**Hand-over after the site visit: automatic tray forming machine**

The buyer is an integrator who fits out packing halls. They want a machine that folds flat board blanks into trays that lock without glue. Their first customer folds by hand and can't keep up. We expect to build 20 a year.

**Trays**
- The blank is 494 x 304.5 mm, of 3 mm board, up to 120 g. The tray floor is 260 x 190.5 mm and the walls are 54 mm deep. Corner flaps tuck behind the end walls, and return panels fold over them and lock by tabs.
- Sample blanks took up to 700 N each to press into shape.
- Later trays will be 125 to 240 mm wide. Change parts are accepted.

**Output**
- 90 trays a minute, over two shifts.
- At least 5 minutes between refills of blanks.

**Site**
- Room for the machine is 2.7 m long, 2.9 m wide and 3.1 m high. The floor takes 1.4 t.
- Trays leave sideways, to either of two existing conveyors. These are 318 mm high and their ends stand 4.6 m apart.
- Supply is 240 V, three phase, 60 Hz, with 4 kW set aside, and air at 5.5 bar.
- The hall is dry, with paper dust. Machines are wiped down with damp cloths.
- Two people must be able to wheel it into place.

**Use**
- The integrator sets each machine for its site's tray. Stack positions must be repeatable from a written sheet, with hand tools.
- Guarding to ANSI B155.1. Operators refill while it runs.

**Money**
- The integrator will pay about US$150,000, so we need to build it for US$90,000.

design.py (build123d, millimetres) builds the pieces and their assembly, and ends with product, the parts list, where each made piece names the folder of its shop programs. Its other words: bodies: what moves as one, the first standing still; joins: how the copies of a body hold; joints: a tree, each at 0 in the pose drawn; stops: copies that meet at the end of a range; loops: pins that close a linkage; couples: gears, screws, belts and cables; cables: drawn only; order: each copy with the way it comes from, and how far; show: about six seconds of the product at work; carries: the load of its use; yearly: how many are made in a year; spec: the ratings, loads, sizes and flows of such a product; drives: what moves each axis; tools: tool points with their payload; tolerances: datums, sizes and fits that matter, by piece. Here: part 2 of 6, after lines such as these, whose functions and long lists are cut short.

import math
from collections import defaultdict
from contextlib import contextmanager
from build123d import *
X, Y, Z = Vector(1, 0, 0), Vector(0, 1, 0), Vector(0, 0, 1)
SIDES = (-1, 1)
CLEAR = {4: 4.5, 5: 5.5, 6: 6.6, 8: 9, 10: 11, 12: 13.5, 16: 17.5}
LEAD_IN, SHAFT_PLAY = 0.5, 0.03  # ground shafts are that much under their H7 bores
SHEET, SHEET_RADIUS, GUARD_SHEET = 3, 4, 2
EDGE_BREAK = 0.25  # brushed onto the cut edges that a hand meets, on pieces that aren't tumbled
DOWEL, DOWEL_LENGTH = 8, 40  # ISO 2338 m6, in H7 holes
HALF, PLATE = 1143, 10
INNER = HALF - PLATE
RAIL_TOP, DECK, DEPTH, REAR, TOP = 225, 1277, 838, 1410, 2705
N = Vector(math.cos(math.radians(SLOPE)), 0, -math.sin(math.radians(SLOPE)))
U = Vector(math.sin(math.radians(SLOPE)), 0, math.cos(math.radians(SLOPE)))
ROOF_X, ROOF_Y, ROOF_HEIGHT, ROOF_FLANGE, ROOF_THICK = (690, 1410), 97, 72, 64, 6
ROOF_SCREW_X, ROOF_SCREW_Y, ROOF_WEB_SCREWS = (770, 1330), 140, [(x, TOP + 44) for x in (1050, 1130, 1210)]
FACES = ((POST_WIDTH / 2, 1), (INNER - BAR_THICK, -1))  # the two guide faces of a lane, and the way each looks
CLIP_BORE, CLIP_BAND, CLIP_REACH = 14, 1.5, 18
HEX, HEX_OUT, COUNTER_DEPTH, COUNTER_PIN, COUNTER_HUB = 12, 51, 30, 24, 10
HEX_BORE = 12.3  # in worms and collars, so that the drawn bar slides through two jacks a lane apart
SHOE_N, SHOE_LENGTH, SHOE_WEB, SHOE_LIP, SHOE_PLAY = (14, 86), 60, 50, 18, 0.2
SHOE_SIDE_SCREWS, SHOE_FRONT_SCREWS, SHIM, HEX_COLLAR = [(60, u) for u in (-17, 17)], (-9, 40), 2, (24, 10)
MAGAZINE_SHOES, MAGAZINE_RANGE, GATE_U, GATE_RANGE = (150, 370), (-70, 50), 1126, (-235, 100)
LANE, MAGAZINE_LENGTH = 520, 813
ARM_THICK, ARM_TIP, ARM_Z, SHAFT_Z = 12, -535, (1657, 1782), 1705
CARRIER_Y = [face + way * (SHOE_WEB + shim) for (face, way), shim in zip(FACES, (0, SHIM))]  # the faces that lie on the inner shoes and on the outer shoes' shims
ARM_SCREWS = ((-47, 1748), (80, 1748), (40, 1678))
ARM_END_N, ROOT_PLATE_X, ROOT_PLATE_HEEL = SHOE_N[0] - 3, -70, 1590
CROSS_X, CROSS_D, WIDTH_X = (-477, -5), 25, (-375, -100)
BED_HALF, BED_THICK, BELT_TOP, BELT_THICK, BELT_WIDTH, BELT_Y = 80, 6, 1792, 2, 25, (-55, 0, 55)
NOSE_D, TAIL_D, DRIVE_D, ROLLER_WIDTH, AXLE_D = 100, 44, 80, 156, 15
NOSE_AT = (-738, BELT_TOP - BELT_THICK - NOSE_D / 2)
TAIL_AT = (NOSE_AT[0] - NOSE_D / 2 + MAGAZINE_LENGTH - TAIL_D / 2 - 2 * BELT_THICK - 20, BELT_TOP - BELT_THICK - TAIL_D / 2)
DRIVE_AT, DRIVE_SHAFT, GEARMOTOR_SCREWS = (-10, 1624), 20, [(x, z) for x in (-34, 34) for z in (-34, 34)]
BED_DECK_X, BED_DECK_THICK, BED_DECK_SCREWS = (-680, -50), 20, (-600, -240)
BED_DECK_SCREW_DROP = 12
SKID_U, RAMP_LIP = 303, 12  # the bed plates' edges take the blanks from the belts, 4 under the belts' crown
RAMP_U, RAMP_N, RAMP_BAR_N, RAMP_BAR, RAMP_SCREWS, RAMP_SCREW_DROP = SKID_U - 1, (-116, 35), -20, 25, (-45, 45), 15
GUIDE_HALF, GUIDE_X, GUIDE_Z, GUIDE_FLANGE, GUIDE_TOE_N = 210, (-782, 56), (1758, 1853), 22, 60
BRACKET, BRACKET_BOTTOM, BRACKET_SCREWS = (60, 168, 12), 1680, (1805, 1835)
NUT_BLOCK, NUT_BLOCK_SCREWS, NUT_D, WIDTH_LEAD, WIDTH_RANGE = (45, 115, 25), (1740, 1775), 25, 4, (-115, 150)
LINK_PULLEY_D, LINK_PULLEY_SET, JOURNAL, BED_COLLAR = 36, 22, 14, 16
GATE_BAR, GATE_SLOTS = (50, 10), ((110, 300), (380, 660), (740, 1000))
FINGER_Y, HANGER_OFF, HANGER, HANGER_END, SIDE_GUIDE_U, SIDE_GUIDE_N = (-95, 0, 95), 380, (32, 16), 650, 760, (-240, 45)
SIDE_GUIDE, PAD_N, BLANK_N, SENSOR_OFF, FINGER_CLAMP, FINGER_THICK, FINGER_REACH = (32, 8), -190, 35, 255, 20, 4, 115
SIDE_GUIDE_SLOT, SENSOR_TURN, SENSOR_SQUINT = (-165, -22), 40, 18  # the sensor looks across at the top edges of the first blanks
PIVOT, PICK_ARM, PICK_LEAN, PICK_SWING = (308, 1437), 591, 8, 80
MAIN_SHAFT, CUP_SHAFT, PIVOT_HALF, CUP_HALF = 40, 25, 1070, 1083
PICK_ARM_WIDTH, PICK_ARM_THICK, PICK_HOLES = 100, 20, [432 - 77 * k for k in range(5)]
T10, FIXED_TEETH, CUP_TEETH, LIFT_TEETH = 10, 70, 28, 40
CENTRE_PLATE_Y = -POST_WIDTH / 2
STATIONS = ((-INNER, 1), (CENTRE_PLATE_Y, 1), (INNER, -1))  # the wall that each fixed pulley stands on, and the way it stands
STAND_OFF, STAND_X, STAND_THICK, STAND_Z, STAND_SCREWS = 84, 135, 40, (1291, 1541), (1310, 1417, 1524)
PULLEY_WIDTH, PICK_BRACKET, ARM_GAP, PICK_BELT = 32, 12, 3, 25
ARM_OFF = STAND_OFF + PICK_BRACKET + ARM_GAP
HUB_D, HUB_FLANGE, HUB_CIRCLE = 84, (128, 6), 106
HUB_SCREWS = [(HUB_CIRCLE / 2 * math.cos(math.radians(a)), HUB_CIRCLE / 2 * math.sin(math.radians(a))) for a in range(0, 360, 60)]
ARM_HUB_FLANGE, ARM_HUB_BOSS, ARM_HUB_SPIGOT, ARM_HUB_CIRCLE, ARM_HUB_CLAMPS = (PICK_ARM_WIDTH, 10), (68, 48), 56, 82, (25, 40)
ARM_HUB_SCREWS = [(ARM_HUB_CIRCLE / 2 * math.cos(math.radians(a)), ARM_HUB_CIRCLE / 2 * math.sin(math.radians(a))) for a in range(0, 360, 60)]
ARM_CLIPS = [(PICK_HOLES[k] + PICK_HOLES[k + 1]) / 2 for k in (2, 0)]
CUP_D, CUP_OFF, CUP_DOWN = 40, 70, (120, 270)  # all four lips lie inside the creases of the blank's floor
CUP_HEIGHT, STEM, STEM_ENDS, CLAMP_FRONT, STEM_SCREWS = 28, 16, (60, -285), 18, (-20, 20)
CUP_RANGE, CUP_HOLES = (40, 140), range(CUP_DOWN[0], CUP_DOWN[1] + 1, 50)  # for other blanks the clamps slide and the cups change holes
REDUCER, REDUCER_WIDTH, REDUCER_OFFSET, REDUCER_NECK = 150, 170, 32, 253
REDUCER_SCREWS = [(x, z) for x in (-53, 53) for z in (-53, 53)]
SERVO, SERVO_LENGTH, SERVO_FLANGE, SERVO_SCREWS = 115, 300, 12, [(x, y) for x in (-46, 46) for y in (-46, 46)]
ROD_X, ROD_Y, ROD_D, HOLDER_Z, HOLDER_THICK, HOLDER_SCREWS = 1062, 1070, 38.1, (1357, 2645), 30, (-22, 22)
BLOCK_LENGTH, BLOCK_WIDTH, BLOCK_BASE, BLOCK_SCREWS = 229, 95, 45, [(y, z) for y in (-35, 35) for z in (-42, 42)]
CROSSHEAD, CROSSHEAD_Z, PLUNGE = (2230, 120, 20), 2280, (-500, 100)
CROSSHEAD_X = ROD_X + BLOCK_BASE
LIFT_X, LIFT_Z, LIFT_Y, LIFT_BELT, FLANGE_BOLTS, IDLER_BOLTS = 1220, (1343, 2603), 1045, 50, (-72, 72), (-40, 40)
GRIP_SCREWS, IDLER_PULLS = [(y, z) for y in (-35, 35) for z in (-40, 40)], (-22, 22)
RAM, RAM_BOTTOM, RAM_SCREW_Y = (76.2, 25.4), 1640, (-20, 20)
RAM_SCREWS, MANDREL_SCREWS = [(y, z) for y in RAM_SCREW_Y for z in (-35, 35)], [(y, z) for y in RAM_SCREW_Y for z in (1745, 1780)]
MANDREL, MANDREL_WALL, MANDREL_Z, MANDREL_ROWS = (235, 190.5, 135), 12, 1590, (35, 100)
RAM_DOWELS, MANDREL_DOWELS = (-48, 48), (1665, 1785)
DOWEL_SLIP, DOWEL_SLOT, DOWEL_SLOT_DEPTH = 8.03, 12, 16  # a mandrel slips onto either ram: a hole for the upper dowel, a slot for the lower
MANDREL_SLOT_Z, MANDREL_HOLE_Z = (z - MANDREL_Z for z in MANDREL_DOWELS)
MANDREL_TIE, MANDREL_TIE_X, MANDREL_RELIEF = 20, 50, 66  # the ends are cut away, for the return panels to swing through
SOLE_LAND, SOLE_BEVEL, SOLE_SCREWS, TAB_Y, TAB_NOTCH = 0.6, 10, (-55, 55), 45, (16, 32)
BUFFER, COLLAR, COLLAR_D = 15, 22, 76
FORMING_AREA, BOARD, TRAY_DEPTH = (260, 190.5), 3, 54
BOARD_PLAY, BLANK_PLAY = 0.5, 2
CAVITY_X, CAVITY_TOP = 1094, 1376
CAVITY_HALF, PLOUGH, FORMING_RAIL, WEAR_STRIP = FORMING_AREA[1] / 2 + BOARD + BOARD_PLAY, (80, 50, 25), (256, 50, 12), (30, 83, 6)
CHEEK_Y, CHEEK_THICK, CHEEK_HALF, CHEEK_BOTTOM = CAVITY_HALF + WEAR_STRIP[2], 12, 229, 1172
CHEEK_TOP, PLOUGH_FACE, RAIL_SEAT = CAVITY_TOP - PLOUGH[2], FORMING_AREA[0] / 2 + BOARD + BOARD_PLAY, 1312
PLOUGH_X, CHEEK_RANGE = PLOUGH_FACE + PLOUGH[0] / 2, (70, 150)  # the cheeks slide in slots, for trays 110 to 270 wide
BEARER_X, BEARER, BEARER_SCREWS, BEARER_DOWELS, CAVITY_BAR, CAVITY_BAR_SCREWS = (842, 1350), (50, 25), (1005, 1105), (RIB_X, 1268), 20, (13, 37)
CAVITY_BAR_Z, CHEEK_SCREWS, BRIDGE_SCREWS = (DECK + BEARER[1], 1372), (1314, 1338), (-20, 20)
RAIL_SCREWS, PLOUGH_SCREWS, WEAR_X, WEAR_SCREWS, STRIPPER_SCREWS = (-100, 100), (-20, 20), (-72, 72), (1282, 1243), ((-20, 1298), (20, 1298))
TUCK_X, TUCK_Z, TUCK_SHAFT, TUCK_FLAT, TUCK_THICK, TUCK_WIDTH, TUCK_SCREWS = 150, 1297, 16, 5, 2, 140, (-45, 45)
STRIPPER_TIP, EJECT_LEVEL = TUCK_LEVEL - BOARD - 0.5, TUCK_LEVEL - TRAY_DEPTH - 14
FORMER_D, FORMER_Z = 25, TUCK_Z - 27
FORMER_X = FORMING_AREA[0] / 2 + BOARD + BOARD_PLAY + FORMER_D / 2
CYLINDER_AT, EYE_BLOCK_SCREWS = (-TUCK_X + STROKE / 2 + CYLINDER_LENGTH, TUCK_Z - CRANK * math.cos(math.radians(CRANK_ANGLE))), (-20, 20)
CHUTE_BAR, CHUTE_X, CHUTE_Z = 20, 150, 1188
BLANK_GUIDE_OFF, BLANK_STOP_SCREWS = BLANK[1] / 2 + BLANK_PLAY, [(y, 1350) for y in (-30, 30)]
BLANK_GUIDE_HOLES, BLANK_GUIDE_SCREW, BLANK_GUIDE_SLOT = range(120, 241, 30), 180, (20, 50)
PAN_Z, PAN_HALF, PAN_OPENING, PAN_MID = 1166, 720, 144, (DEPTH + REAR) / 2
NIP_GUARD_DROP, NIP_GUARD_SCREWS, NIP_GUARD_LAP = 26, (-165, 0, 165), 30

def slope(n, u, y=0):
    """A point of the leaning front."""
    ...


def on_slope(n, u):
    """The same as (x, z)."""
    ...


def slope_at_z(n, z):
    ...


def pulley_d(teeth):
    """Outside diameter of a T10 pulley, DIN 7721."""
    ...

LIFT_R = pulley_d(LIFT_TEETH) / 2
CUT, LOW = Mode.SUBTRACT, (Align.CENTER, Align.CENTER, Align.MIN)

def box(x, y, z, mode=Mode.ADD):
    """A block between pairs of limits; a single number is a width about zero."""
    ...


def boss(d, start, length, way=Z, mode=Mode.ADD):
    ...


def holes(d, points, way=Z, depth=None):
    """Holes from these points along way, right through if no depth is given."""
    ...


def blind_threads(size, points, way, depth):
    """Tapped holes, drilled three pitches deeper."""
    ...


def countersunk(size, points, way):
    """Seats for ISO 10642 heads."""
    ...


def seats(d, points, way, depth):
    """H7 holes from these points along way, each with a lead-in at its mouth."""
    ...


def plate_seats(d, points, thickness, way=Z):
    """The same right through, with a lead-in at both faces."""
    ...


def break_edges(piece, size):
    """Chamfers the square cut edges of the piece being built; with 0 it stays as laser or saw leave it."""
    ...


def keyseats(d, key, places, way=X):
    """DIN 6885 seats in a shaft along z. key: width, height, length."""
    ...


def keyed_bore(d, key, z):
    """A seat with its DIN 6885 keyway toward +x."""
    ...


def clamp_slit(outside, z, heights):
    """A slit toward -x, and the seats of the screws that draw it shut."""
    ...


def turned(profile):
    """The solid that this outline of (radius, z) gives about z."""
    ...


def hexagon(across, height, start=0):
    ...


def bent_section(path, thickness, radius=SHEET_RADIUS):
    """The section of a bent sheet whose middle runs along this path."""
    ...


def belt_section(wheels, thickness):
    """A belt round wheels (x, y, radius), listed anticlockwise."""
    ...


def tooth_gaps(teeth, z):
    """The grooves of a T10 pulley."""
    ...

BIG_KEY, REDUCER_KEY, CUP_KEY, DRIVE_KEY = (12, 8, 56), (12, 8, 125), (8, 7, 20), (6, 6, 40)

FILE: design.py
def make_hexagon_collar():  # behind the outer jack, it keeps the shaft and its counter in
    outside, width = HEX_COLLAR
    with BuildPart() as ring:
        Cylinder(outside / 2, width, align=LOW)
        chamfer(ring.edges().filter_by(GeomType.CIRCLE), LEAD_IN)
        add(hexagon(HEX_BORE, width), mode=CUT)
        holes(5, [(0, 0, width / 2)], Y, outside)
    return ring.part


def make_counter():  # the origin is on its shaft, against the wall
    with BuildPart() as counter:
        with BuildSketch() as outline:
            with Locations((0, 5)):
                Rectangle(56, 68)
            fillet(outline.vertices().group_by(Axis.Y)[0], 18)
            fillet(outline.vertices().group_by(Axis.Y)[-1], 9)
        extrude(amount=COUNTER_DEPTH)
        chamfer(counter.faces().sort_by(Axis.Z)[-1].edges(), 4)
        box(32, (20, 32), (COUNTER_DEPTH - 2, COUNTER_DEPTH), CUT)  # window
        holes(22.1, [(0, 0)])
        holes(28.2, [(0, 0, 0)], Z, 3.1)
        boss(6, (0, COUNTER_PIN, 0), 6, -Z)  # torque pin
    return counter.part


def make_counter_hub():
    with BuildPart() as hub:
        turned([(0, 0.3), (14, 0.3), (14, 3), (11, 3), (11, COUNTER_DEPTH + 0.1), (14, COUNTER_DEPTH + 0.1), (14, COUNTER_DEPTH + COUNTER_HUB), (0, COUNTER_DEPTH + COUNTER_HUB)])
        with BuildSketch():
            RegularPolygon(HEX / 2, 6, major_radius=False)
        extrude(amount=COUNTER_DEPTH + COUNTER_HUB, mode=CUT)
        holes(5, [(0, 0, COUNTER_DEPTH + COUNTER_HUB / 2)], Y, 15)
    return hub.part


# ---------------------------------------------------------------- magazines

def make_carrier(edge=EDGE_BREAK):
    foot, front, top = MAGAZINE_SHOES[0] - SHOE_LENGTH / 2, WIDTH_X[1] + 24, ARM_Z[1] + 20
    with BuildPart() as plate:
        with BuildSketch() as outline:
            Polygon((front, top), (front, ARM_Z[0] - 15), on_slope(SHOE_N[0], foot), on_slope(SHOE_N[1], foot), slope_at_z(SHOE_N[1], top), align=None)
            fillet(outline.vertices(), 8)
        extrude(amount=ARM_THICK)
        break_edges(plate, edge)
        holes(CROSS_D + 1, [(CROSS_X[1], SHAFT_Z)])
        holes(CLEAR[8], [on_slope(n, at + u) for n, u in SHOE_SIDE_SCREWS for at in MAGAZINE_SHOES])
        holes(8, ARM_SCREWS)
    return plate.part


def make_magazine_arm(edge=EDGE_BREAK):
    with BuildPart() as arm:
        with BuildSketch() as outline:
            Polygon((ARM_TIP, ARM_Z[0]), slope_at_z(ARM_END_N, ARM_Z[0]), slope_at_z(ARM_END_N, ARM_Z[1]), (ARM_TIP, ARM_Z[1]), align=None)
            fillet(outline.vertices(), 20)
        extrude(amount=ARM_THICK)
        break_edges(arm, edge)
        holes(CLEAR[8], ARM_SCREWS)
        holes(CLEAR[10], [(x, SHAFT_Z) for x in CROSS_X])
        plate_seats(18, [(x, SHAFT_Z) for x in WIDTH_X], ARM_THICK)
        holes(6.2, [(WIDTH_X[0], SHAFT_Z + COUNTER_PIN)])
    return arm.part


def make_root_plate(edge=EDGE_BREAK):  # it lies on the outside of an arm, under the screws that hold this to its carrier
    with BuildPart() as plate:
        with BuildSketch() as outline:
            Polygon((ROOT_PLATE_X, ARM_Z[0]), slope_at_z(ARM_END_N, ROOT_PLATE_HEEL), slope_at_z(ARM_END_N, ARM_Z[1]), (ROOT_PLATE_X, ARM_Z[1]), align=None)
            fillet(outline.vertices().sort_by(Axis.X)[2:], 20)
        extrude(amount=SHEET)
        break_edges(plate, edge)
        holes(CLEAR[8], ARM_SCREWS)
        holes(CLEAR[10], [(CROSS_X[1], SHAFT_Z)])
    return plate.part


def end_tapped_bar(d, length, size, depth):
    with BuildPart() as bar:
        Cylinder(d / 2, length)
        for s in SIDES:
            blind_threads(size, [(0, 0, s * length / 2)], Z * -s, depth)
    return bar.part


def make_cross_shaft():
    return end_tapped_bar(CROSS_D, CARRIER_Y[1] - CARRIER_Y[0], 10, 22)


def make_roller_axle():
    with BuildPart() as axle:
        add(end_tapped_bar(AXLE_D - SHAFT_PLAY, 2 * BED_HALF, 8, 18))
        chamfer(axle.edges().filter_by(GeomType.CIRCLE).group_by(SortBy.RADIUS)[-1], LEAD_IN)
    return axle.part


def collar(bore, outside, width, size):
    with BuildPart() as ring:
        Cylinder(outside / 2, width, align=LOW)
        chamfer(ring.edges().filter_by(GeomType.CIRCLE), 0.8)
        holes(bore, [(0, 0)])
        holes(size, [(0, 0, width / 2)], X, outside)
    return ring.part


def make_bed_collar():
    return collar(CROSS_D, 40, BED_COLLAR, 8)  # DIN 705


BED_DECK_TOP = BELT_TOP - BELT_THICK - 0.1
BED_SCREWS = [(x, BED_DECK_TOP - BED_DECK_SCREW_DROP) for x in BED_DECK_SCREWS] + [on_slope(RAMP_BAR_N, RAMP_U - SHEET - RAMP_SCREW_DROP)]


def make_bed_plate(edge=EDGE_BREAK):
    top = BELT_TOP - 4
    crest = (top - slope(0, SKID_U).Z) / N.Z
    with BuildPart() as plate:
        with BuildSketch() as outline:
            Polygon((NOSE_AT[0] - 40, top), (NOSE_AT[0] - 48, 1715), (-728, 1662), (-625, 1605), (-200, 1605), (-130, 1578), (40, 1578),
                    on_slope(BLANK_N, 215), on_slope(BLANK_N, SKID_U), on_slope(crest, SKID_U), align=None)
            fillet(outline.vertices(), 8)
            with Locations(NOSE_AT):  # the nose roller slides to tension the belts
                SlotCenterToCenter(24, CLEAR[8], mode=CUT)
        extrude(amount=BED_THICK)
        break_edges(plate, edge)
        holes(CROSS_D + 0.3, [(x, SHAFT_Z) for x in CROSS_X])
        holes(21, [(x, SHAFT_Z) for x in WIDTH_X])
        plate_seats(23, [DRIVE_AT], BED_THICK)
        holes(CLEAR[8], [TAIL_AT])
        holes(CLEAR[6], BED_SCREWS)
        holes(6, [(DRIVE_AT[0] + x, DRIVE_AT[1] + z) for x, z in GEARMOTOR_SCREWS])
    return plate.part


def make_belt_deck():
    with BuildPart() as deck:
        box(BED_DECK_X, 2 * BED_HALF, (-BED_DECK_THICK, 0))
        for s in SIDES:
            blind_threads(6, [(x, s * BED_HALF, -BED_DECK_SCREW_DROP) for x in BED_DECK_SCREWS], Y * -s, 16)
    return deck.part


ROLLER_BORE, ROLLER_BEARING, ROLLER_RIM, BELT_GROOVE = 25, (32, 9), 1.5, BELT_WIDTH + 1
ROLLER_SEAT, DRIVE_SET = ROLLER_BEARING[0] - 0.08, BELT_Y[2] / 2  # a press fit in acetal; the set screw stands between two belts


def roller(d):
    """A drum with a groove for each belt."""
    with BuildPart() as drum:
        Cylinder(d / 2 + ROLLER_RIM, ROLLER_WIDTH)
        chamfer(drum.edges().filter_by(GeomType.CIRCLE), LEAD_IN)
        for y in BELT_Y:
            with BuildSketch(Plane.XZ):
                with Locations((d / 2 + 2, y)):
                    Rectangle(4, BELT_GROOVE)
            revolve(axis=Axis.Z, mode=CUT)
    return drum.part


def idler_roller(d):
    with BuildPart() as drum:
        add(roller(d))
        holes(ROLLER_BORE, [(0, 0)])
        for s in SIDES:  # 6002 bearings
            seats(ROLLER_SEAT, [(0, 0, s * ROLLER_WIDTH / 2)], Z * -s, ROLLER_BEARING[1])
    return drum.part


def make_nose_roller():
    return idler_roller(NOSE_D)


def make_tail_roller():
    return idler_roller(TAIL_D)


def make_drive_roller():
    with BuildPart() as drum:
        add(roller(DRIVE_D))
        keyed_bore(DRIVE_SHAFT, DRIVE_KEY, (-ROLLER_WIDTH / 2, ROLLER_WIDTH / 2))
        holes(8, [(0, 0, DRIVE_SET)], -X, DRIVE_D)
    return drum.part


GEARMOTOR_WIDTH, GEARMOTOR_LENGTH = 64, 178
DRIVE_KEYS = (0, BED_HALF + BED_THICK + GEARMOTOR_WIDTH / 2)


def make_drive_shaft():
    with BuildPart() as shaft:
        boss(DRIVE_SHAFT - SHAFT_PLAY, (0, 0, -BED_HALF - BED_THICK - 2), 2 * (BED_HALF + BED_THICK) + GEARMOTOR_WIDTH)
        chamfer(shaft.edges().filter_by(GeomType.CIRCLE), LEAD_IN)
        keyseats(DRIVE_SHAFT, DRIVE_KEY, DRIVE_KEYS)
    return shaft.part


def make_belt_gearmotor():
    with BuildPart() as case:
        with BuildSketch():
            RectangleRounded(84, 84, 8)
        extrude(amount=GEARMOTOR_WIDTH)
        boss(58, (0, 0, GEARMOTOR_WIDTH / 2), GEARMOTOR_LENGTH - 12, -X)
        boss(16, (-100, 0, GEARMOTOR_WIDTH / 2), GEARMOTOR_LENGTH - 100, -X)  # socket
        holes(32.1, [(0, 0)])
        holes(50.2, [(0, 0, 19.9)], Z, 20.2)
        holes(CLEAR[6], GEARMOTOR_SCREWS)
    return case.part


def make_belt_gearmotor_output():
    with BuildPart() as sleeve:
        boss(32, (0, 0, 0.5), GEARMOTOR_WIDTH - 0.5)
        boss(50, (0, 0, 20), 20)
        keyed_bore(DRIVE_SHAFT, DRIVE_KEY, (0.5, GEARMOTOR_WIDTH))
    return sleeve.part


def make_magazine_belt():
    with BuildPart() as belt:
        wheels = [(*NOSE_AT, NOSE_D / 2), (*DRIVE_AT, DRIVE_D / 2), (*TAIL_AT, TAIL_D / 2)]
        extrude(belt_section(wheels, BELT_THICK), amount=BELT_WIDTH / 2, both=True)
    return belt.part


def make_ramp():  # with the lip that holds the first blank
    mid = SHEET / 2
    with BuildPart() as ramp:
        section = bent_section([(RAMP_N[0], RAMP_U - mid), (RAMP_N[1] + mid, RAMP_U - mid), (RAMP_N[1] + mid, SKID_U + RAMP_LIP)], SHEET)
        extrude(section, amount=BED_HALF - 1, both=True)
        countersunk(4, [(RAMP_BAR_N, RAMP_U, y) for y in RAMP_SCREWS], -Y)
    return ramp.part


def make_ramp_bar():
    with BuildPart() as bar:
        box(RAMP_BAR, (-RAMP_BAR, 0), 2 * BED_HALF)
        blind_threads(4, [(0, 0, y) for y in RAMP_SCREWS], -Y, 12)
        for s in SIDES:
            blind_threads(6, [(0, -RAMP_SCREW_DROP, s * BED_HALF)], Z * -s, 16)
    return bar.part


def make_right_guide(edge=EDGE_BREAK):  # z leaves the lane
    mid, knee = SHEET / 2, GUIDE_X[1]
    along = lambda run, down: (knee + run * N.X - down * U.X, GUIDE_Z[1] - 9 + run * N.Z - down * U.Z)
    toe = GUIDE_TOE_N - (Vector(knee, 0, GUIDE_Z[1]) - slope(0, 0)).dot(N)
    with BuildPart() as guide:
        section = bent_section([(GUIDE_Z[0], mid), (GUIDE_Z[1] - mid, mid), (GUIDE_Z[1] - mid, GUIDE_FLANGE)], SHEET)
        extrude(Plane.YZ.offset(GUIDE_X[0]) * section, amount=knee - GUIDE_X[0])
        with BuildSketch():
            Polygon((knee, GUIDE_Z[0]), along(toe, 74), along(toe, 0), along(0, 0), align=None)
        extrude(amount=SHEET)
        break_edges(guide, edge)
        countersunk(4, [(x, z, 0) for x in WIDTH_X for z in BRACKET_SCREWS], Z)
    return guide.part


def make_left_guide(edge=EDGE_BREAK):
    with BuildPart() as guide:
        add(mirror(make_right_guide(edge), Plane.XY, mode=Mode.PRIVATE))
    return guide.part


def make_guide_bracket():
    with BuildPart() as bracket:
        box(BRACKET[0], (BRACKET_BOTTOM, BRACKET_BOTTOM + BRACKET[1] - 4), (0, BRACKET[2]))
        holes(CLEAR[16], [(0, SHAFT_Z)])
        holes(6, [(0, z) for z in NUT_BLOCK_SCREWS])
        holes(4, [(0, z) for z in BRACKET_SCREWS])
    return bracket.part


def make_nut_block():
    with BuildPart() as block:
        box(NUT_BLOCK[0], (BRACKET_BOTTOM, BRACKET_BOTTOM + NUT_BLOCK[1]), (0, NUT_BLOCK[2]))
        seats(NUT_D, [(0, SHAFT_Z, NUT_BLOCK[2])], -Z, NUT_BLOCK[2])
        holes(CLEAR[6], [(0, z) for z in NUT_BLOCK_SCREWS])
        holes(6, [(0, SHAFT_Z, NUT_BLOCK[2] / 2)], -Y, SHAFT_Z - BRACKET_BOTTOM)
    return block.part


def make_width_nut():
    with BuildPart() as nut:
        Cylinder(NUT_D / 2, NUT_BLOCK[2], align=LOW)
        chamfer(nut.edges().filter_by(GeomType.CIRCLE), LEAD_IN)
        holes(16.1, [(0, 0)])
    return nut.part


def width_screw(counter):
    """z runs from the middle of the machine outward. Tr16x4, left-handed on one half."""
    inner, outer = CARRIER_Y[0] + 1.6, CARRIER_Y[1] - 1.6
    with BuildPart() as screw:
        boss(JOURNAL, (0, 0, CARRIER_Y[0] - ARM_THICK), CARRIER_Y[1] - CARRIER_Y[0] + 2 * ARM_THICK)
        boss(16, (0, 0, inner), outer - inner)
        if counter:
            with BuildSketch(Plane.XY.offset(CARRIER_Y[1] + ARM_THICK)):
                RegularPolygon(HEX / 2, 6, major_radius=False)
            extrude(amount=HEX_OUT)
    return screw.part


def make_front_width_screw():
    return width_screw(True)


def make_rear_width_screw():
    return width_screw(False)


def flanged_bush(bore, seat, flange, length, thick=1.5):
    r = seat / 2 + 0.04  # sold oversize, for an H7 seat
    with BuildPart() as bush:
        turned([(bore / 2, -length), (r - 0.3, -length), (r, 0.6 - length), (r, 0), (flange / 2, 0), (flange / 2, thick), (bore / 2, thick)])
    return bush.part


def make_width_bush():
    return flanged_bush(JOURNAL + 0.06, 18, 24, ARM_THICK - 1)


def make_drive_bush():
    return flanged_bush(DRIVE_SHAFT + 0.06, 23, 30, BED_THICK)


LINK_Y = CARRIER_Y[0] + 16


def make_link_pulley():
    with BuildPart() as pulley:
        r = LINK_PULLEY_D / 2
        turned([(8, 0), (r + 3, 0), (r + 3, 1), (r, 1), (r, 13), (r + 3, 13), (r + 3, 14), (14, 14), (14, 29), (8, 29)])
        holes(5, [(0, 0, LINK_PULLEY_SET)], X, 20)
    return pulley.part


def make_link_belt():
    with BuildPart() as belt:
        extrude(belt_section([(x, 0, LINK_PULLEY_D / 2) for x in WIDTH_X], 1.5), amount=5, both=True)
    return belt.part


# ---------------------------------------------------------------- gates

GATE_SCREWS = [face + way * off for face, way in FACES for off in SHOE_FRONT_SCREWS]
GATE_FRONT = SHOE_N[0] - GATE_BAR[1]
HANGER_N = SHOE_N[0] + HANGER[1] / 2


def make_gate_bar(edge=EDGE_BREAK):  # a laser marks millimetre scales along its slots, and along those of the fingers and side guides
    with BuildPart() as bar:
        with BuildSketch():
            with Locations((sum(face for face, _ in FACES) / 2, 0)):
                RectangleRounded(FACES[1][0] - FACES[0][0] + 2 * SHOE_LIP + 2, GATE_BAR[0], 4)
            for start, end in GATE_SLOTS:
                with Locations(((start + end) / 2, 0)):
                    SlotCenterToCenter(end - start, GATE_BAR[1], mode=CUT)
        extrude(amount=GATE_BAR[1])
        break_edges(bar, edge)
        holes(CLEAR[8], [(y, 0) for y in GATE_SCREWS])  # for M6 under washers, so that the shoes find their own width
    return bar.part


def make_gate_finger():  # x along n, y up the slope from the gate bar
    mid = FINGER_THICK / 2
    with BuildPart() as finger:
        path = [(GATE_FRONT - mid, 45), (GATE_FRONT - mid, -45), (BLANK_N + mid, -80), (BLANK_N + mid, -FINGER_REACH)]
        extrude(bent_section(path, FINGER_THICK, 6), amount=14, both=True)
        with BuildSketch(Plane.YZ.offset(GATE_FRONT - FINGER_THICK)):
            with Locations((3, 0)):
                SlotCenterToCenter(44, CLEAR[8])
        extrude(amount=FINGER_THICK, mode=CUT)
    return finger.part


def make_finger_clamp():
    with BuildPart() as clamp:
        box(25, (-25, 40), (0, FINGER_CLAMP))
        holes(CLEAR[8], [(0, 0)])
    return clamp.part


def make_hanger_bar():  # x along n, y along u
    with BuildPart() as bar:
        box(HANGER[1], (HANGER_END, GATE_U + GATE_BAR[0] / 2), HANGER[0])
        holes(8, [(0, GATE_U, 0)], X)
        holes(CLEAR[8], [(0, SIDE_GUIDE_U)])
    return bar.part


STANDOFF_LENGTH = HANGER_OFF - HANGER[0] / 2 - GUIDE_HALF - SIDE_GUIDE[1]


def make_guide_standoff():
    return end_tapped_bar(16, STANDOFF_LENGTH, 8, 18)


def make_side_guide(edge=EDGE_BREAK):  # z leaves the lane
    with BuildPart() as guide:
        with BuildSketch():
            with Locations((sum(SIDE_GUIDE_N) / 2, 0)):
                RectangleRounded(SIDE_GUIDE_N[1] - SIDE_GUIDE_N[0], SIDE_GUIDE[0], 8)
            with Locations((sum(SIDE_GUIDE_SLOT) / 2, 0)):
                SlotCenterToCenter(SIDE_GUIDE_SLOT[1] - SIDE_GUIDE_SLOT[0], CLEAR[8], mode=CUT)
        extrude(amount=SIDE_GUIDE[1])
        break_edges(guide, edge)
        countersunk(8, [(n, 0, 0) for n in (HANGER_N, PAD_N)], Z)  # no head stands in the lane
    return guide.part


def make_guide_pad():
    with BuildPart() as pad:
        with BuildSketch() as outline:
            Polygon((-25, 16), (-25, -16), (20, -42), (55, -10), (55, 16), align=None)
            fillet(outline.vertices(), 6)
        extrude(amount=PLATE)
        holes(CLEAR[8], [(0, 0)])
    return pad.part


def make_stack_sensor():  # on its bracket; x along n, y up the slope before it is turned
    with BuildPart() as sensor:
        box((-SHEET, 0), (-20, 20), 30)
        box((-70, 0), (-20, 20), (12, 15))
        with BuildSketch(Plane.XY.offset(15)):
            Polygon((-75, 15), (-75, -15), (-20, -55), (-2, -35), (-2, 15), align=None)
        extrude(amount=18)
        boss(10, (-30, 15, 24), 12, Y)  # M12 plug
        boss(14, (-24, -38, 24), 20, (-Y).rotate(Axis.Z, SENSOR_SQUINT))  # lens
        holes(CLEAR[8], [(-SHEET, 0, 0)], X, SHEET)
    return sensor.part


# ---------------------------------------------------------------- servo drives, as bought

SERVO_SHAFT, SERVO_PILOT, SERVO_SOCKET = (24, 50), 110, Vector(75, 0, -170)


def make_reducer():  # z is its output, the motor hangs toward -y
    half, neck = REDUCER / 2, (REDUCER_OFFSET, -REDUCER_NECK, 0)
    with BuildPart() as case:
        with BuildSketch():
            RectangleRounded(REDUCER, REDUCER, 12)
        extrude(amount=REDUCER_WIDTH / 2, both=True)
        boss(112, (REDUCER_OFFSET, -half + 20, 0), REDUCER_NECK - half - 50, -Y)
        box((REDUCER_OFFSET - 60, REDUCER_OFFSET + 60), (-REDUCER_NECK, -REDUCER_NECK + 80), 120)
        holes(60.1, [(0, 0)])
        holes(112.4, [(0, 0, -20.1)], Z, 40.2)
        holes(30.1, [neck], Y, REDUCER_NECK - 40)
        holes(50.4, [neck], Y, 70.1)
        holes(SERVO_PILOT, [neck], Y, 5)
        holes(8, [(REDUCER_OFFSET + x, -REDUCER_NECK, z) for x, z in SERVO_SCREWS], Y, 20)
        for s in SIDES:
            holes(10, [(x, y, s * REDUCER_WIDTH / 2) for x, y in REDUCER_SCREWS], Z * -s, 20)
    return case.part


def make_reducer_output():
    with BuildPart() as sleeve:
        Cylinder(30, REDUCER_WIDTH - 1)
        Cylinder(56, 40)
        keyed_bore(MAIN_SHAFT, BIG_KEY, (-REDUCER_WIDTH / 2, REDUCER_WIDTH / 2))
    return sleeve.part


def make_reducer_input():  # z runs from the motor's face to the pinion
    with BuildPart() as shaft:
        turned([(0, 8), (25, 8), (25, 70), (15, 70), (15, REDUCER_NECK - 54.5), (0, REDUCER_NECK - 54.5)])
        holes(SERVO_SHAFT[0], [(0, 0, 0)], Z, SERVO_SHAFT[1] + 2)
        box((0, 15.3), 8, (0, SERVO_SHAFT[1] + 2), CUT)
    return shaft.part


def make_servo():  # 130 bolt circle, 110 pilot; the shaft points to +z
    with BuildPart() as case:
        with BuildSketch():
            RectangleRounded(SERVO, SERVO, 8)
        extrude(amount=-SERVO_FLANGE)
        with BuildSketch() as body:
            Rectangle(SERVO, SERVO)
            chamfer(body.vertices(), 34)
        extrude(amount=-SERVO_LENGTH + 50)
        boss(SERVO - 6, (0, 0, 50 - SERVO_LENGTH), 50, -Z)  # brake and encoder
        chamfer(case.faces().sort_by(Axis.Z)[0].edges(), 8)
        boss(SERVO_PILOT, (0, 0, 0), 3.5)
        box((SERVO / 2 - 2, SERVO / 2 + 32), 34, (-235, -200))  # one socket for power, brake and feedback
        boss(26, SERVO_SOCKET, 30, -Z)
        holes(CLEAR[8], SERVO_SCREWS)
        holes(30.1, [(0, 0, 4)], -Z, 260)
        holes(62, [(0, 0, -29.9)], -Z, 150.2)
    return case.part


def make_servo_rotor():
    with BuildPart() as rotor:
        r, length = SERVO_SHAFT[0] / 2, SERVO_SHAFT[1]
        turned([(0, -250), (15, -250), (15, -180), (30, -180), (30, -30), (15, -30), (15, 8), (r, 8), (r, length - 1), (r - 1, length), (0, length)])
        box((0, 15), 8, (12, length - 4))
    return rotor.part


def make_key(width, height, length):  # DIN 6885 A
    with BuildPart() as key:
        with BuildSketch():
            SlotOverall(length, width)
        extrude(amount=height)
    return key.part


def make_ring(bore, outside, width):
    with BuildPart() as ring:
        Cylinder(outside / 2, width, align=LOW)
        holes(bore, [(0, 0)])
    return ring.part


# ---------------------------------------------------------------- pick

PIVOT_BEARING, CUP_BEARING = (MAIN_SHAFT, 49, 68, 15), (CUP_SHAFT, 34, 52, 15)  # 6008 and SB205: bore, inner ring, outside, width
CUP_SHOULDER, PIVOT_SHOULDER, CUP_RING, CUP_BEARING_SET = 44, 60, 27, 21.5
CUP_SEAT, PIVOT_SEAT = CUP_BEARING[2] - 0.03, PIVOT_BEARING[2] - 0.03  # N7
PICK_REDUCER_Y = CENTRE_PLATE_Y - PLATE - REDUCER_WIDTH / 2
PICK_KEY_Y = [wall + way * (ARM_OFF + (PICK_ARM_THICK + ARM_HUB_BOSS[1]) / 2) for wall, way in STATIONS]
PICK_BELT_Y = [wall + way * (STAND_OFF - PULLEY_WIDTH / 2) for wall, way in STATIONS]
CLAMP_Y = [s * LANE + k * CUP_OFF for s in SIDES for k in SIDES]
CLAMP_WAY, CLAMP_WAY_Y = (*CUP_KEY[:2], CUP_RANGE[1] - CUP_RANGE[0] + CUP_KEY[2]), [s * LANE + k * sum(CUP_RANGE) / 2 for s in SIDES for k in SIDES]


def make_pivot_shaft():
    with BuildPart() as shaft:
        Cylinder((MAIN_SHAFT - SHAFT_PLAY) / 2, 2 * PIVOT_HALF)  # too long for the lathe, so the lead-ins are in the bores
        keyseats(MAIN_SHAFT, BIG_KEY, PICK_KEY_Y)
        keyseats(MAIN_SHAFT, REDUCER_KEY, [PICK_REDUCER_Y])
    return shaft.part


def make_cup_shaft():
    with BuildPart() as shaft:
        Cylinder((CUP_SHAFT - SHAFT_PLAY) / 2, 2 * CUP_HALF)  # too long for the lathe, so the lead-ins are in the bores
        keyseats(CUP_SHAFT, CUP_KEY, PICK_BELT_Y)
        keyseats(CUP_SHAFT, CLAMP_WAY, CLAMP_WAY_Y)
    return shaft.part


def make_pick_arm(edge=EDGE_BREAK):  # x runs to the cup shaft, z away from the belt
    with BuildPart() as arm:
        with BuildSketch():
            with Locations((PICK_ARM / 2, 0)):
                SlotCenterToCenter(PICK_ARM, PICK_ARM_WIDTH)
            with Locations(*((r, 0) for r in PICK_HOLES)):
                Circle(26, mode=CUT)
        extrude(amount=PICK_ARM_THICK)
        break_edges(arm, edge)
        seats(ARM_HUB_SPIGOT, [(0, 0, PICK_ARM_THICK)], -Z, PICK_ARM_THICK)
        holes(8, ARM_HUB_SCREWS)
        holes(CUP_SHOULDER, [(PICK_ARM, 0)])
        seats(CUP_SEAT, [(PICK_ARM, 0, PICK_ARM_THICK)], -Z, CUP_BEARING[3])
        blind_threads(4, [(r, CLIP_REACH, PICK_ARM_THICK) for r in ARM_CLIPS], -Z, 10)
    return arm.part

def make_arm_hub():  # keyed and clamped, so that the reversing torque finds no play; z = 0 lies on the arm
    (flange, thick), (outside, top), r = ARM_HUB_FLANGE, ARM_HUB_BOSS, (ARM_HUB_SPIGOT - SHAFT_PLAY) / 2
    with BuildPart() as hub:
        turned([(0, -PICK_ARM_THICK), (r - LEAD_IN, -PICK_ARM_THICK), (r, LEAD_IN - PICK_ARM_THICK), (r, 0), (flange / 2, 0), (flange / 2, thick),
                (outside / 2, thick), (outside / 2, top), (0, top)])
        keyed_bore(MAIN_SHAFT, BIG_KEY, (-PICK_ARM_THICK, top))
        box((-outside, 0), outside + 2, (thick + 2, thick + 4), CUT)  # frees the clamp from the flange
        clamp_slit(outside, (thick + 2, top), ARM_HUB_CLAMPS)
        holes(CLEAR[8], ARM_HUB_SCREWS)
    return hub.part


def make_pivot_bearing_inner():
    with BuildPart() as ring:
        Cylinder(PIVOT_BEARING[1] / 2, PIVOT_BEARING[3], align=LOW)
        plate_seats(MAIN_SHAFT, [(0, 0)], PIVOT_BEARING[3])
    return ring.part


def make_cup_bearing_inner():  # the long inner ring of an insert bearing
    with BuildPart() as ring:
        Cylinder(CUP_BEARING[1] / 2, CUP_RING, align=LOW)
        plate_seats(CUP_SHAFT, [(0, 0)], CUP_RING)
        holes(6, [(0, 0, CUP_BEARING_SET)], X, 20)
    return ring.part


def make_stand_block():
    with BuildPart() as block:
        box(STAND_THICK, STAND_Z, (0, STAND_OFF))
        for face, way in ((0, Z), (STAND_OFF, -Z)):
            blind_threads(10, [(0, z, face) for z in STAND_SCREWS], way, 24)
    return block.part


def make_pulley_bracket():
    with BuildPart() as bracket:
        with BuildSketch() as outline:
            front = STAND_X - STAND_THICK / 2
            Polygon((front, STAND_Z[0]), (STAND_X + 40, STAND_Z[0]), (PIVOT[0] + 75, PIVOT[1] - 70), (PIVOT[0] + 75, PIVOT[1] + 70),
                    (STAND_X + 40, STAND_Z[1]), (front, STAND_Z[1]), align=None)
            fillet(outline.vertices(), 10)
            with Locations(PIVOT):
                Circle(30, mode=CUT)
        extrude(amount=PICK_BRACKET)
        holes(CLEAR[10], [(STAND_X, z) for z in STAND_SCREWS])
        holes(8, [(PIVOT[0] + x, PIVOT[1] + z) for x, z in HUB_SCREWS])
    return bracket.part


def make_fixed_pulley():
    with BuildPart() as pulley:
        Cylinder(pulley_d(FIXED_TEETH) / 2, PULLEY_WIDTH, align=LOW)
        tooth_gaps(FIXED_TEETH, (0, PULLEY_WIDTH))
        holes(HUB_D, [(0, 0)])
        holes(CLEAR[8], HUB_SCREWS)
    return pulley.part


HUB_FOOT, HUB_END, HUB_PILOT = 0.2, PULLEY_WIDTH + HUB_FLANGE[1], HUB_D - 0.04
SPACER = (MAIN_SHAFT + 0.2, 48, PICK_BRACKET + ARM_GAP)


def make_bearing_hub():  # z = 0 lies on the bracket
    r, flange = HUB_PILOT / 2, HUB_FLANGE[0] / 2
    with BuildPart() as hub:
        turned([(0, HUB_FOOT), (r - LEAD_IN, HUB_FOOT), (r, HUB_FOOT + LEAD_IN), (r, PULLEY_WIDTH), (flange, PULLEY_WIDTH), (flange, HUB_END - LEAD_IN),
                (flange - LEAD_IN, HUB_END), (0, HUB_END)])
        holes(PIVOT_SHOULDER, [(0, 0)])
        seats(PIVOT_SEAT, [(0, 0, HUB_FOOT)], Z, PIVOT_BEARING[3] - HUB_FOOT)
        holes(CLEAR[8], HUB_SCREWS)
    return hub.part


def make_pivot_spacer():
    return make_ring(*SPACER)


def flanged_pulley(teeth, width, hub, bore, key, size):
    r, half = pulley_d(teeth) / 2, width / 2
    with BuildPart() as pulley:
        turned([(0, -half), (r + 3, -half), (r + 3, 2 - half), (r, 2 - half), (r, half - 2), (r + 3, half - 2), (r + 3, half), (0, half)])
        tooth_gaps(teeth, (2 - half, half - 2))
        if hub:
            boss(hub[0], (0, 0, half), hub[1])
            keyed_bore(bore, key, (-half, half + hub[1]))
            holes(size, [(0, 0, half + hub[1] / 2)], -X, hub[0])
        else:
            holes(bore, [(0, 0)])
    return pulley.part


CUP_PULLEY_HUB, LIFT_PULLEY_HUB, LIFT_PULLEY_WIDTH = (48, 13), (66, 20), LIFT_BELT + 8


def make_cup_pulley():
    return flanged_pulley(CUP_TEETH, PULLEY_WIDTH, CUP_PULLEY_HUB, CUP_SHAFT, CUP_KEY, 6)


def make_pick_belt():  # open ended; its screw tensioner travels 155 down the front strand, but is drawn at rest
    big, small = pulley_d(FIXED_TEETH) / 2, pulley_d(CUP_TEETH) / 2
    with BuildPart() as belt:
        extrude(belt_section([(0, 0, big), (PICK_ARM, 0, small)], BELT_THICK), amount=PICK_BELT / 2, both=True)
        with Locations(Rot(Z=-math.degrees(math.asin((big - small) / PICK_ARM)))):
            with Locations((450, big + BELT_THICK / 2)):
                Box(110, 10, PICK_BELT + 4)
    return belt.part


def make_stem_clamp():  # x along n, y along u
    with BuildPart() as clamp:
        box((-CLAMP_FRONT, 32), 60, CUP_KEY[2])
        keyed_bore(CUP_SHAFT, CUP_KEY, (-CUP_KEY[2] / 2, CUP_KEY[2] / 2))
        blind_threads(6, [(-CLAMP_FRONT, u, 0) for u in STEM_SCREWS], X, 16)
        holes(6, [(0, 0, 0)], X, 40)
    return clamp.part


def make_cup_stem():
    with BuildPart() as stem:
        box(STEM, STEM_ENDS, STEM)
        holes(CLEAR[6], [(0, u, 0) for u in STEM_SCREWS], X)
        holes(8, [(0, -down, 0) for down in CUP_HOLES], X)
    return stem.part


def make_cup():  # bellows cup, on an M8 nipple that points to -z
    r = CUP_D / 2
    with BuildPart() as cup:
        turned([(2, -7), (4, -7), (4, 0), (10, 0), (11, 5), (r - 1, 10), (r - 1, 13), (r - 7, 18), (r, CUP_HEIGHT), (r - 2.5, CUP_HEIGHT), (r - 9.5, 18), (r - 5, 12), (2, 8)])
    return cup.part


def make_cup_fitting():  # push-in tee for 6 mm tube
    with BuildPart() as fitting:
        boss(8, (0, 0, -7), 7)
        boss(13, (0, 0, 0), 18)
        boss(11, (0, -14, 12), 28, Y)
        holes(4, [(0, 0, -7)], Z, 20)
        holes(6, [(0, 0, 12)], Y)
    return fitting.part


# ---------------------------------------------------------------- plunger

def make_guide_rod():
    with BuildPart() as rod:
        Cylinder(ROD_D / 2, HOLDER_Z[1] - HOLDER_Z[0] + HOLDER_THICK, align=LOW)
        chamfer(rod.edges().filter_by(GeomType.CIRCLE), 1)
    return rod.part


HOLDER_WIDTH, HOLDER_NOSE, ROD_SEAT = 80, 36, ROD_D + 0.02


def rod_seat(way, reach):
    """The bore for a guide rod, and the thread for the screw that sets it."""
    seats(ROD_SEAT, [(0, 0, HOLDER_THICK / 2)], -Z, HOLDER_THICK)
    holes(8, [(0, 0, 0)], way, reach)


def make_rod_holder():  # y points to the side plate
    with BuildPart() as holder:
        box(HOLDER_WIDTH, (-HOLDER_NOSE, INNER - ROD_Y), HOLDER_THICK)
        rod_seat(-Y, HOLDER_NOSE)
        blind_threads(8, [(x, INNER - ROD_Y, 0) for x in HOLDER_SCREWS], -Y, 18)
    return holder.part


def make_centre_holder():
    with BuildPart() as holder:
        box(HOLDER_WIDTH, REDUCER_WIDTH, HOLDER_THICK)
        rod_seat(-X, HOLDER_WIDTH / 2)
        for s in SIDES:
            blind_threads(8, [(x, s * REDUCER_WIDTH / 2, 0) for x in HOLDER_SCREWS], Y * -s, 18)
    return holder.part


def make_centre_bridge():
    ends = [CAVITY_X + s * CHEEK_HALF - ROD_X for s in SIDES]
    with BuildPart() as bridge:
        box(ends, HOLDER_WIDTH, HOLDER_THICK)
        rod_seat(-Y, HOLDER_WIDTH / 2)
        for end, s in zip(ends, SIDES):
            blind_threads(8, [(end, y, 0) for y in BRIDGE_SCREWS], X * -s, 18)
    return bridge.part


def make_pillow_block():  # twin ball bushing block for a 1.5 inch rod
    with BuildPart() as block:
        box((-41, BLOCK_BASE), BLOCK_WIDTH, BLOCK_LENGTH)
        chamfer(block.edges().filter_by(Axis.Z).group_by(Axis.X)[0], 6)
        holes(ROD_D + 0.06, [(0, 0)])
        for s in SIDES:  # wipers
            holes(60, [(0, 0, s * BLOCK_LENGTH / 2)], Z * -s, 1)
        holes(8, [(BLOCK_BASE, y, z) for y, z in BLOCK_SCREWS], -X, 20)
    return block.part


def make_rod_collar():
    with BuildPart() as ring:
        Cylinder(COLLAR_D / 2, COLLAR, align=LOW)
        chamfer(ring.edges().filter_by(GeomType.CIRCLE), 0.8)
        plate_seats(ROD_D, [(0, 0)], COLLAR)
        clamp_slit(COLLAR_D, (0, COLLAR), [COLLAR / 2])
    return ring.part


def make_crosshead():  # x across the machine, y up
    with BuildPart() as beam:
        box(CROSSHEAD[0], CROSSHEAD[1], (0, CROSSHEAD[2]))
        holes(CLEAR[10], [(rod + y, z) for rod in (-ROD_Y, 0, ROD_Y) for y, z in BLOCK_SCREWS])  # for M8 under washers: each block lines up on its rod before it is tightened
        plate_seats(DOWEL, [(s * LANE, z) for s in SIDES for z in RAM_DOWELS], CROSSHEAD[2])
        holes(8, [(s * LANE + y, z) for s in SIDES for y, z in RAM_SCREWS] + [(s * LIFT_Y + y, z) for s in SIDES for y, z in GRIP_SCREWS])
    return beam.part


GRIP_PACKER, GRIP_PLATE = round(LIFT_X - LIFT_R - BELT_THICK - CROSSHEAD_X - CROSSHEAD[2] - 0.05, 1), 10


def grip(thickness):
    with BuildPart() as block:
        box(90, CROSSHEAD[1], (0, thickness))
        holes(CLEAR[8], GRIP_SCREWS)
    return block.part


def make_belt_packer():  # x points to the side plate
    with BuildPart() as packer:
        add(grip(GRIP_PACKER))
        holes(20, [(ROD_Y + y - LIFT_Y, z) for y, z in BLOCK_SCREWS if y < 0])  # room for the pillow block's screws
    return packer.part


def make_belt_grip():  # toothed clamp plate, six teeth for each end of the belt
    with BuildPart() as plate:
        add(grip(GRIP_PLATE))
        box(LIFT_BELT + 1, CROSSHEAD[1], (0, BELT_THICK + 0.1), CUT)
        with GridLocations(0, T10, 1, CROSSHEAD[1] // T10):
            Box(LIFT_BELT + 1, 5, 2 * (BELT_THICK + 2.6), mode=CUT)
    return plate.part


RAM_DOWEL_Z = [*MANDREL_DOWELS, *(CROSSHEAD_Z + z for z in RAM_DOWELS)]


def make_ram():
    top = CROSSHEAD_Z + CROSSHEAD[1] / 2
    with BuildPart() as ram:
        box(*RAM, (0, top - RAM_BOTTOM))
        holes(CLEAR[8], [(y, 0, CROSSHEAD_Z + z - RAM_BOTTOM) for y, z in RAM_SCREWS], Y)
        holes(CLEAR[8], [(y, 0, z - RAM_BOTTOM) for y, z in MANDREL_SCREWS], Y)
        plate_seats(DOWEL, [(0, -RAM[1] / 2, z - RAM_BOTTOM) for z in RAM_DOWEL_Z], RAM[1], Y)
    return ram.part


MANDREL_INSIDE = MANDREL[1] / 2 - MANDREL_WALL
MANDREL_WEB_X = CROSSHEAD_X + CROSSHEAD[2] / 2 - CAVITY_X
MANDREL_JOINTS = (-MANDREL_TIE_X, MANDREL_WEB_X, MANDREL_TIE_X)


def mandrel_edge_threads(thickness):
    for s in SIDES:
        blind_threads(6, [(s * MANDREL_INSIDE, z, thickness / 2) for z in MANDREL_ROWS], X * -s, 16)


def make_mandrel_web():
    with BuildPart() as web:
        with BuildSketch():
            with Locations((0, MANDREL[2] / 2 + 5)):
                Rectangle(2 * MANDREL_INSIDE, MANDREL[2] - 10)
            with Locations((0, MANDREL[2] + 20)):
                RectangleRounded(RAM[0], 110, 8)
        extrude(amount=CROSSHEAD[2])
        holes(8, [(y, z - MANDREL_Z) for y, z in MANDREL_SCREWS])
        seats(DOWEL_SLIP, [(0, MANDREL_HOLE_Z)], Z, CROSSHEAD[2])
        with BuildSketch():
            with Locations((0, MANDREL_SLOT_Z)):
                SlotOverall(DOWEL_SLOT, DOWEL_SLIP, rotation=90)
        extrude(amount=DOWEL_SLOT_DEPTH, mode=CUT)
        chamfer(web.edges(Select.LAST).group_by(Axis.Z)[0], LEAD_IN)
        mandrel_edge_threads(CROSSHEAD[2])
    return web.part


def make_mandrel_tie():
    with BuildPart() as tie:
        box(2 * MANDREL_INSIDE, (SHEET, MANDREL[2]), (0, MANDREL_TIE))
        mandrel_edge_threads(MANDREL_TIE)
        blind_threads(4, [(y, SHEET, MANDREL_TIE / 2) for y in SOLE_SCREWS], Y, 12)
    return tie.part


def make_mandrel_sole():  # it backs the floor of the tray; the return panels pass over its bevelled ends, and their tabs through its notches
    end, run = MANDREL[0] / 2, (SHEET - SOLE_LAND) / math.tan(math.radians(SOLE_BEVEL))
    with BuildPart() as sole:
        with BuildSketch(Plane.XZ):
            Polygon((-end, 0), (end, 0), (end, SOLE_LAND), (end - run, SHEET), (run - end, SHEET), (-end, SOLE_LAND), align=None)
        extrude(amount=MANDREL[1] / 2, both=True)
        with BuildSketch():
            with GridLocations(MANDREL[0], 2 * TAB_Y, 2, 2):
                RectangleRounded(2 * TAB_NOTCH[0], TAB_NOTCH[1], 2)
        extrude(amount=SHEET, mode=CUT)
        countersunk(4, [(s * MANDREL_TIE_X, y, 0) for s in SIDES for y in SOLE_SCREWS], Z)
    return sole.part


def make_right_mandrel_side():  # z = 0 is its outer face
    with BuildPart() as side:
        with BuildSketch() as outline:
            with Locations((0, (MANDREL[2] + SHEET) / 2)):
                Rectangle(MANDREL[0], MANDREL[2] - SHEET)
            with Locations(*((s * (FORMING_AREA[0] / 2 - BOARD), TRAY_DEPTH + BOARD) for s in SIDES)):  # about the return panels' folds
                Circle(MANDREL_RELIEF, mode=CUT)
            fillet(outline.vertices(), 2)
        extrude(amount=MANDREL_WALL)
        countersunk(6, [(x, z, 0) for x in MANDREL_JOINTS for z in MANDREL_ROWS], Z)
    return side.part


def make_left_mandrel_side():
    with BuildPart() as side:
        add(mirror(make_right_mandrel_side(), Plane.XY, mode=Mode.PRIVATE))
    return side.part


LIFT_KEYS = (-LIFT_Y, 0, LIFT_Y)


def make_lift_shaft():
    with BuildPart() as shaft:
        Cylinder((MAIN_SHAFT - SHAFT_PLAY) / 2, 2 * (INNER - 1))  # too long for the lathe, so the lead-ins are in the bores
        keyseats(MAIN_SHAFT, BIG_KEY, LIFT_KEYS)
    return shaft.part


def make_lift_pulley():
    return flanged_pulley(LIFT_TEETH, LIFT_PULLEY_WIDTH, LIFT_PULLEY_HUB, MAIN_SHAFT, BIG_KEY, 8)


def make_idler():
    with BuildPart() as pulley:
        add(flanged_pulley(LIFT_TEETH, LIFT_PULLEY_WIDTH, None, 30.1, None, None))
        holes(52.2, [(0, 0, -20.1)], Z, 40.2)
    return pulley.part


IDLER_SLEEVE = LIFT_PULLEY_WIDTH + 6
IDLER_BLOCK = INNER - LIFT_Y - IDLER_SLEEVE / 2


def make_idler_sleeve():  # with the inner rings of its two bearings
    with BuildPart() as sleeve:
        Cylinder(15, IDLER_SLEEVE)
        Cylinder(26, 40)
        holes(16.2, [(0, 0)])
    return sleeve.part


def make_idler_block():  # z leaves the side plate
    with BuildPart() as block:
        box(110, 50, (0, IDLER_BLOCK))
        holes(16, [(0, 0)])
        blind_threads(10, [(x, 0, 0) for x in IDLER_BOLTS], Z, 22)
        holes(8, [(x, 0, BEARER[0] / 2) for x in IDLER_PULLS], Y)  # two screws draw it down to tension the belt
    return block.part


def make_lift_belt():  # its two ends meet in the grip, but it is drawn closed and without teeth
    with BuildPart() as belt:
        extrude(belt_section([(0, z, LIFT_R) for z in LIFT_Z], BELT_THICK), amount=LIFT_BELT / 2, both=True)
    return belt.part


FLANGE_THICK, FLANGE_BEARING_SET = 15, 44


def make_flange_bearing():  # UCFL208
    with BuildPart() as housing:
        with BuildSketch():
            Polygon((-76, -15), (-22, -46), (22, -46), (76, -15), (76, 15), (22, 46), (-22, 46), (-76, 15), align=None)
            with Locations(*((x, 0) for x in FLANGE_BOLTS)):
                Circle(16)
        extrude(amount=FLANGE_THICK)
        boss(100, (0, 0, 0), 36)
        holes(53.1, [(0, 0)])
        holes(64.2, [(0, 0, 12.9)], Z, 16.2)
        holes(16, [(x, 0) for x in FLANGE_BOLTS])
    return housing.part


def make_flange_bearing_inner():
    with BuildPart() as ring:
        boss(53, (0, 0, 2), 49)
        boss(64, (0, 0, 13), 16)
        plate_seats(MAIN_SHAFT, [(0, 0, 2)], 49)
        holes(8, [(0, 0, FLANGE_BEARING_SET)], Y, 30)
    return ring.part


HANGER_THICK = ROOF_Y - REDUCER_WIDTH / 2


def make_reducer_hanger(edge=EDGE_BREAK):
    front, top, z = ROD_X - HOLDER_WIDTH / 2, TOP + ROOF_HEIGHT - 10, LIFT_Z[1]
    with BuildPart() as hanger:
        with BuildSketch() as outline:
            Polygon((front, top), (front, HOLDER_Z[1] - 22), (LIFT_X - 75, z - 75), (LIFT_X + 68, z - 75), (LIFT_X + 68, z + 75), (LIFT_X + 20, top), align=None)
            fillet(outline.vertices(), 8)
            with Locations((LIFT_X, z)):
                Circle(33, mode=CUT)
        extrude(amount=HANGER_THICK)
        break_edges(hanger, edge)
        holes(CLEAR[10], [(LIFT_X + x, z + up) for x, up in REDUCER_SCREWS])
        holes(CLEAR[8], [(ROD_X + x, HOLDER_Z[1]) for x in HOLDER_SCREWS])
        holes(8, ROOF_WEB_SCREWS)
    return hanger.part


# ---------------------------------------------------------------- cavities

CAVITY_BAR_X = [CAVITY_X + s * (CHEEK_HALF + CAVITY_BAR / 2) for s in SIDES]
CHEEK_MID, RAIL_RADIUS = CHEEK_Y + CHEEK_THICK / 2, 4
CHEEK_SLOTS = [(s * LANE + k * sum(CHEEK_RANGE) / 2, z) for s in SIDES for k in SIDES for z in CHEEK_SCREWS]


def make_bearer():
    with BuildPart() as bearer:
        box(BEARER_X, BEARER[1], (0, BEARER[0]))
        holes(8, [(x, 0) for x in BEARER_SCREWS])
        plate_seats(DOWEL, [(x, 0) for x in BEARER_DOWELS], BEARER[0])
        holes(CLEAR[8], [(x, 0, off) for x in CAVITY_BAR_X for off in CAVITY_BAR_SCREWS], Y)
        holes(CLEAR[8], [(LIFT_X + x, 0, BEARER[0] / 2) for x in IDLER_PULLS], Y)
        blind_threads(6, [(PAN_MID + x, 0, BEARER[0]) for x in NIP_GUARD_SCREWS], -Z, 16)
    return bearer.part


def make_cavity_bar():  # x across the machine, y up
    with BuildPart() as bar:
        box(2 * (INNER - 1), CAVITY_BAR_Z, CAVITY_BAR)
        with BuildSketch():  # the cavity is centred on its lowered mandrel before it is tightened
            with Locations(*CHEEK_SLOTS):
                SlotCenterToCenter(CHEEK_RANGE[1] - CHEEK_RANGE[0], CLEAR[6])
        extrude(amount=CAVITY_BAR, both=True, mode=CUT)
        holes(CLEAR[8], [(y, HOLDER_Z[0]) for y in BRIDGE_SCREWS])
        holes(6, [(s * LANE + y, z) for s in SIDES for y, z in BLANK_STOP_SCREWS])
        blind_threads(8, [(s * (INNER - off), CAVITY_BAR_Z[0], 0) for s in SIDES for off in CAVITY_BAR_SCREWS], Y, 18)
        blind_threads(6, [(s * LANE + k * off, CAVITY_BAR_Z[1], 0) for s in SIDES for k in SIDES for off in BLANK_GUIDE_HOLES], -Y, 16)
    return bar.part


def make_cheek():  # the side of a cavity
    neck, skirt = CAVITY_BAR_Z[0], TUCK_X + 28
    with BuildPart() as cheek:
        with BuildSketch():
            Polygon((-CHEEK_HALF, CHEEK_TOP), (-CHEEK_HALF, neck), (-skirt, neck - 40), (-skirt, CHEEK_BOTTOM),
                    (skirt, CHEEK_BOTTOM), (skirt, neck - 40), (CHEEK_HALF, neck), (CHEEK_HALF, CHEEK_TOP), align=None)
            with Locations((0, CHEEK_TOP)):  # the side wall sinks flat through this notch, with its flaps upright
                RectangleRounded(2 * (PLOUGH_FACE + BOARD_PLAY), 2 * (CHEEK_TOP - RAIL_SEAT), RAIL_RADIUS, mode=CUT)
        extrude(amount=CHEEK_THICK)
        seats(18, [(s * TUCK_X, TUCK_Z, 0) for s in SIDES], Z, CHEEK_THICK)
        countersunk(8, [(s * FORMER_X, FORMER_Z, 0) for s in SIDES], Z)  # flush under the cranks
        holes(CLEAR[8], [(s * CHUTE_X, CHUTE_Z) for s in SIDES])
        holes(5, [(x, z) for x in WEAR_X for z in WEAR_SCREWS] + [(CYLINDER_AT[0], CYLINDER_AT[1] + z) for z in EYE_BLOCK_SCREWS] + list(STRIPPER_SCREWS))
        on_top = [*((x, RAIL_SEAT) for x in RAIL_SCREWS), *((s * PLOUGH_X + x, CHEEK_TOP) for s in SIDES for x in PLOUGH_SCREWS)]
        blind_threads(6, [(x, z, CHEEK_THICK / 2) for x, z in on_top], -Y, 18)
        for s in SIDES:
            blind_threads(6, [(s * CHEEK_HALF, z, CHEEK_THICK / 2) for z in CHEEK_SCREWS], X * -s, 18)
    return cheek.part


def make_forming_rail():  # y leaves the cavity
    with BuildPart() as rail:
        box(FORMING_RAIL[0], (0, FORMING_RAIL[1]), (0, FORMING_RAIL[2]))
        fillet(rail.edges().filter_by(Axis.X).group_by(Axis.Z)[-1].sort_by(Axis.Y)[0], RAIL_RADIUS)
        countersunk(6, [(x, CHEEK_MID - CAVITY_HALF, FORMING_RAIL[2]) for x in RAIL_SCREWS], -Z)
    return rail.part


def make_wear_strip():
    with BuildPart() as strip:
        box(WEAR_STRIP[0], (RAIL_SEAT - WEAR_STRIP[1], RAIL_SEAT), (0, WEAR_STRIP[2]))
        countersunk(5, [(0, z, WEAR_STRIP[2]) for z in WEAR_SCREWS], -Z)
    return strip.part


def make_plough():  # the blank lies on four of these, and its corner flaps fold up over their edges
    with BuildPart() as plough:
        box(PLOUGH[0], (0, PLOUGH[1]), (0, PLOUGH[2]))
        fillet(plough.edges().filter_by(Axis.Y).group_by(Axis.Z)[-1], RAIL_RADIUS)
        countersunk(6, [(x, CHEEK_MID - CAVITY_HALF, PLOUGH[2]) for x in PLOUGH_SCREWS], -Z)
    return plough.part


STRIPPER_THICK = 0.8


def make_stripper():  # its ramp holds the tray up against the sole while the tuckers work; pushed past, its tip catches the rim as the mandrel rises
    mid, z, reach = STRIPPER_THICK / 2, STRIPPER_SCREWS[0][1], CHEEK_Y - MANDREL[1] / 2 - BOARD_PLAY - STRIPPER_THICK / 2
    with BuildPart() as leaf:
        path = [(mid, z + 10), (mid, z - 12), (reach - 5, STRIPPER_TIP + 5), (reach, STRIPPER_TIP)]
        extrude(bent_section(path, STRIPPER_THICK), amount=32, both=True)
        holes(CLEAR[5], [(0, z, x) for x, z in STRIPPER_SCREWS], X)
    return leaf.part


def make_end_former():
    return end_tapped_bar(FORMER_D, 2 * CHEEK_Y, 8, 18)


CROSS_PIN, CROSS_PIN_LENGTH, TUCK_FLAT_LENGTH = 4, 32, TUCK_WIDTH + 2
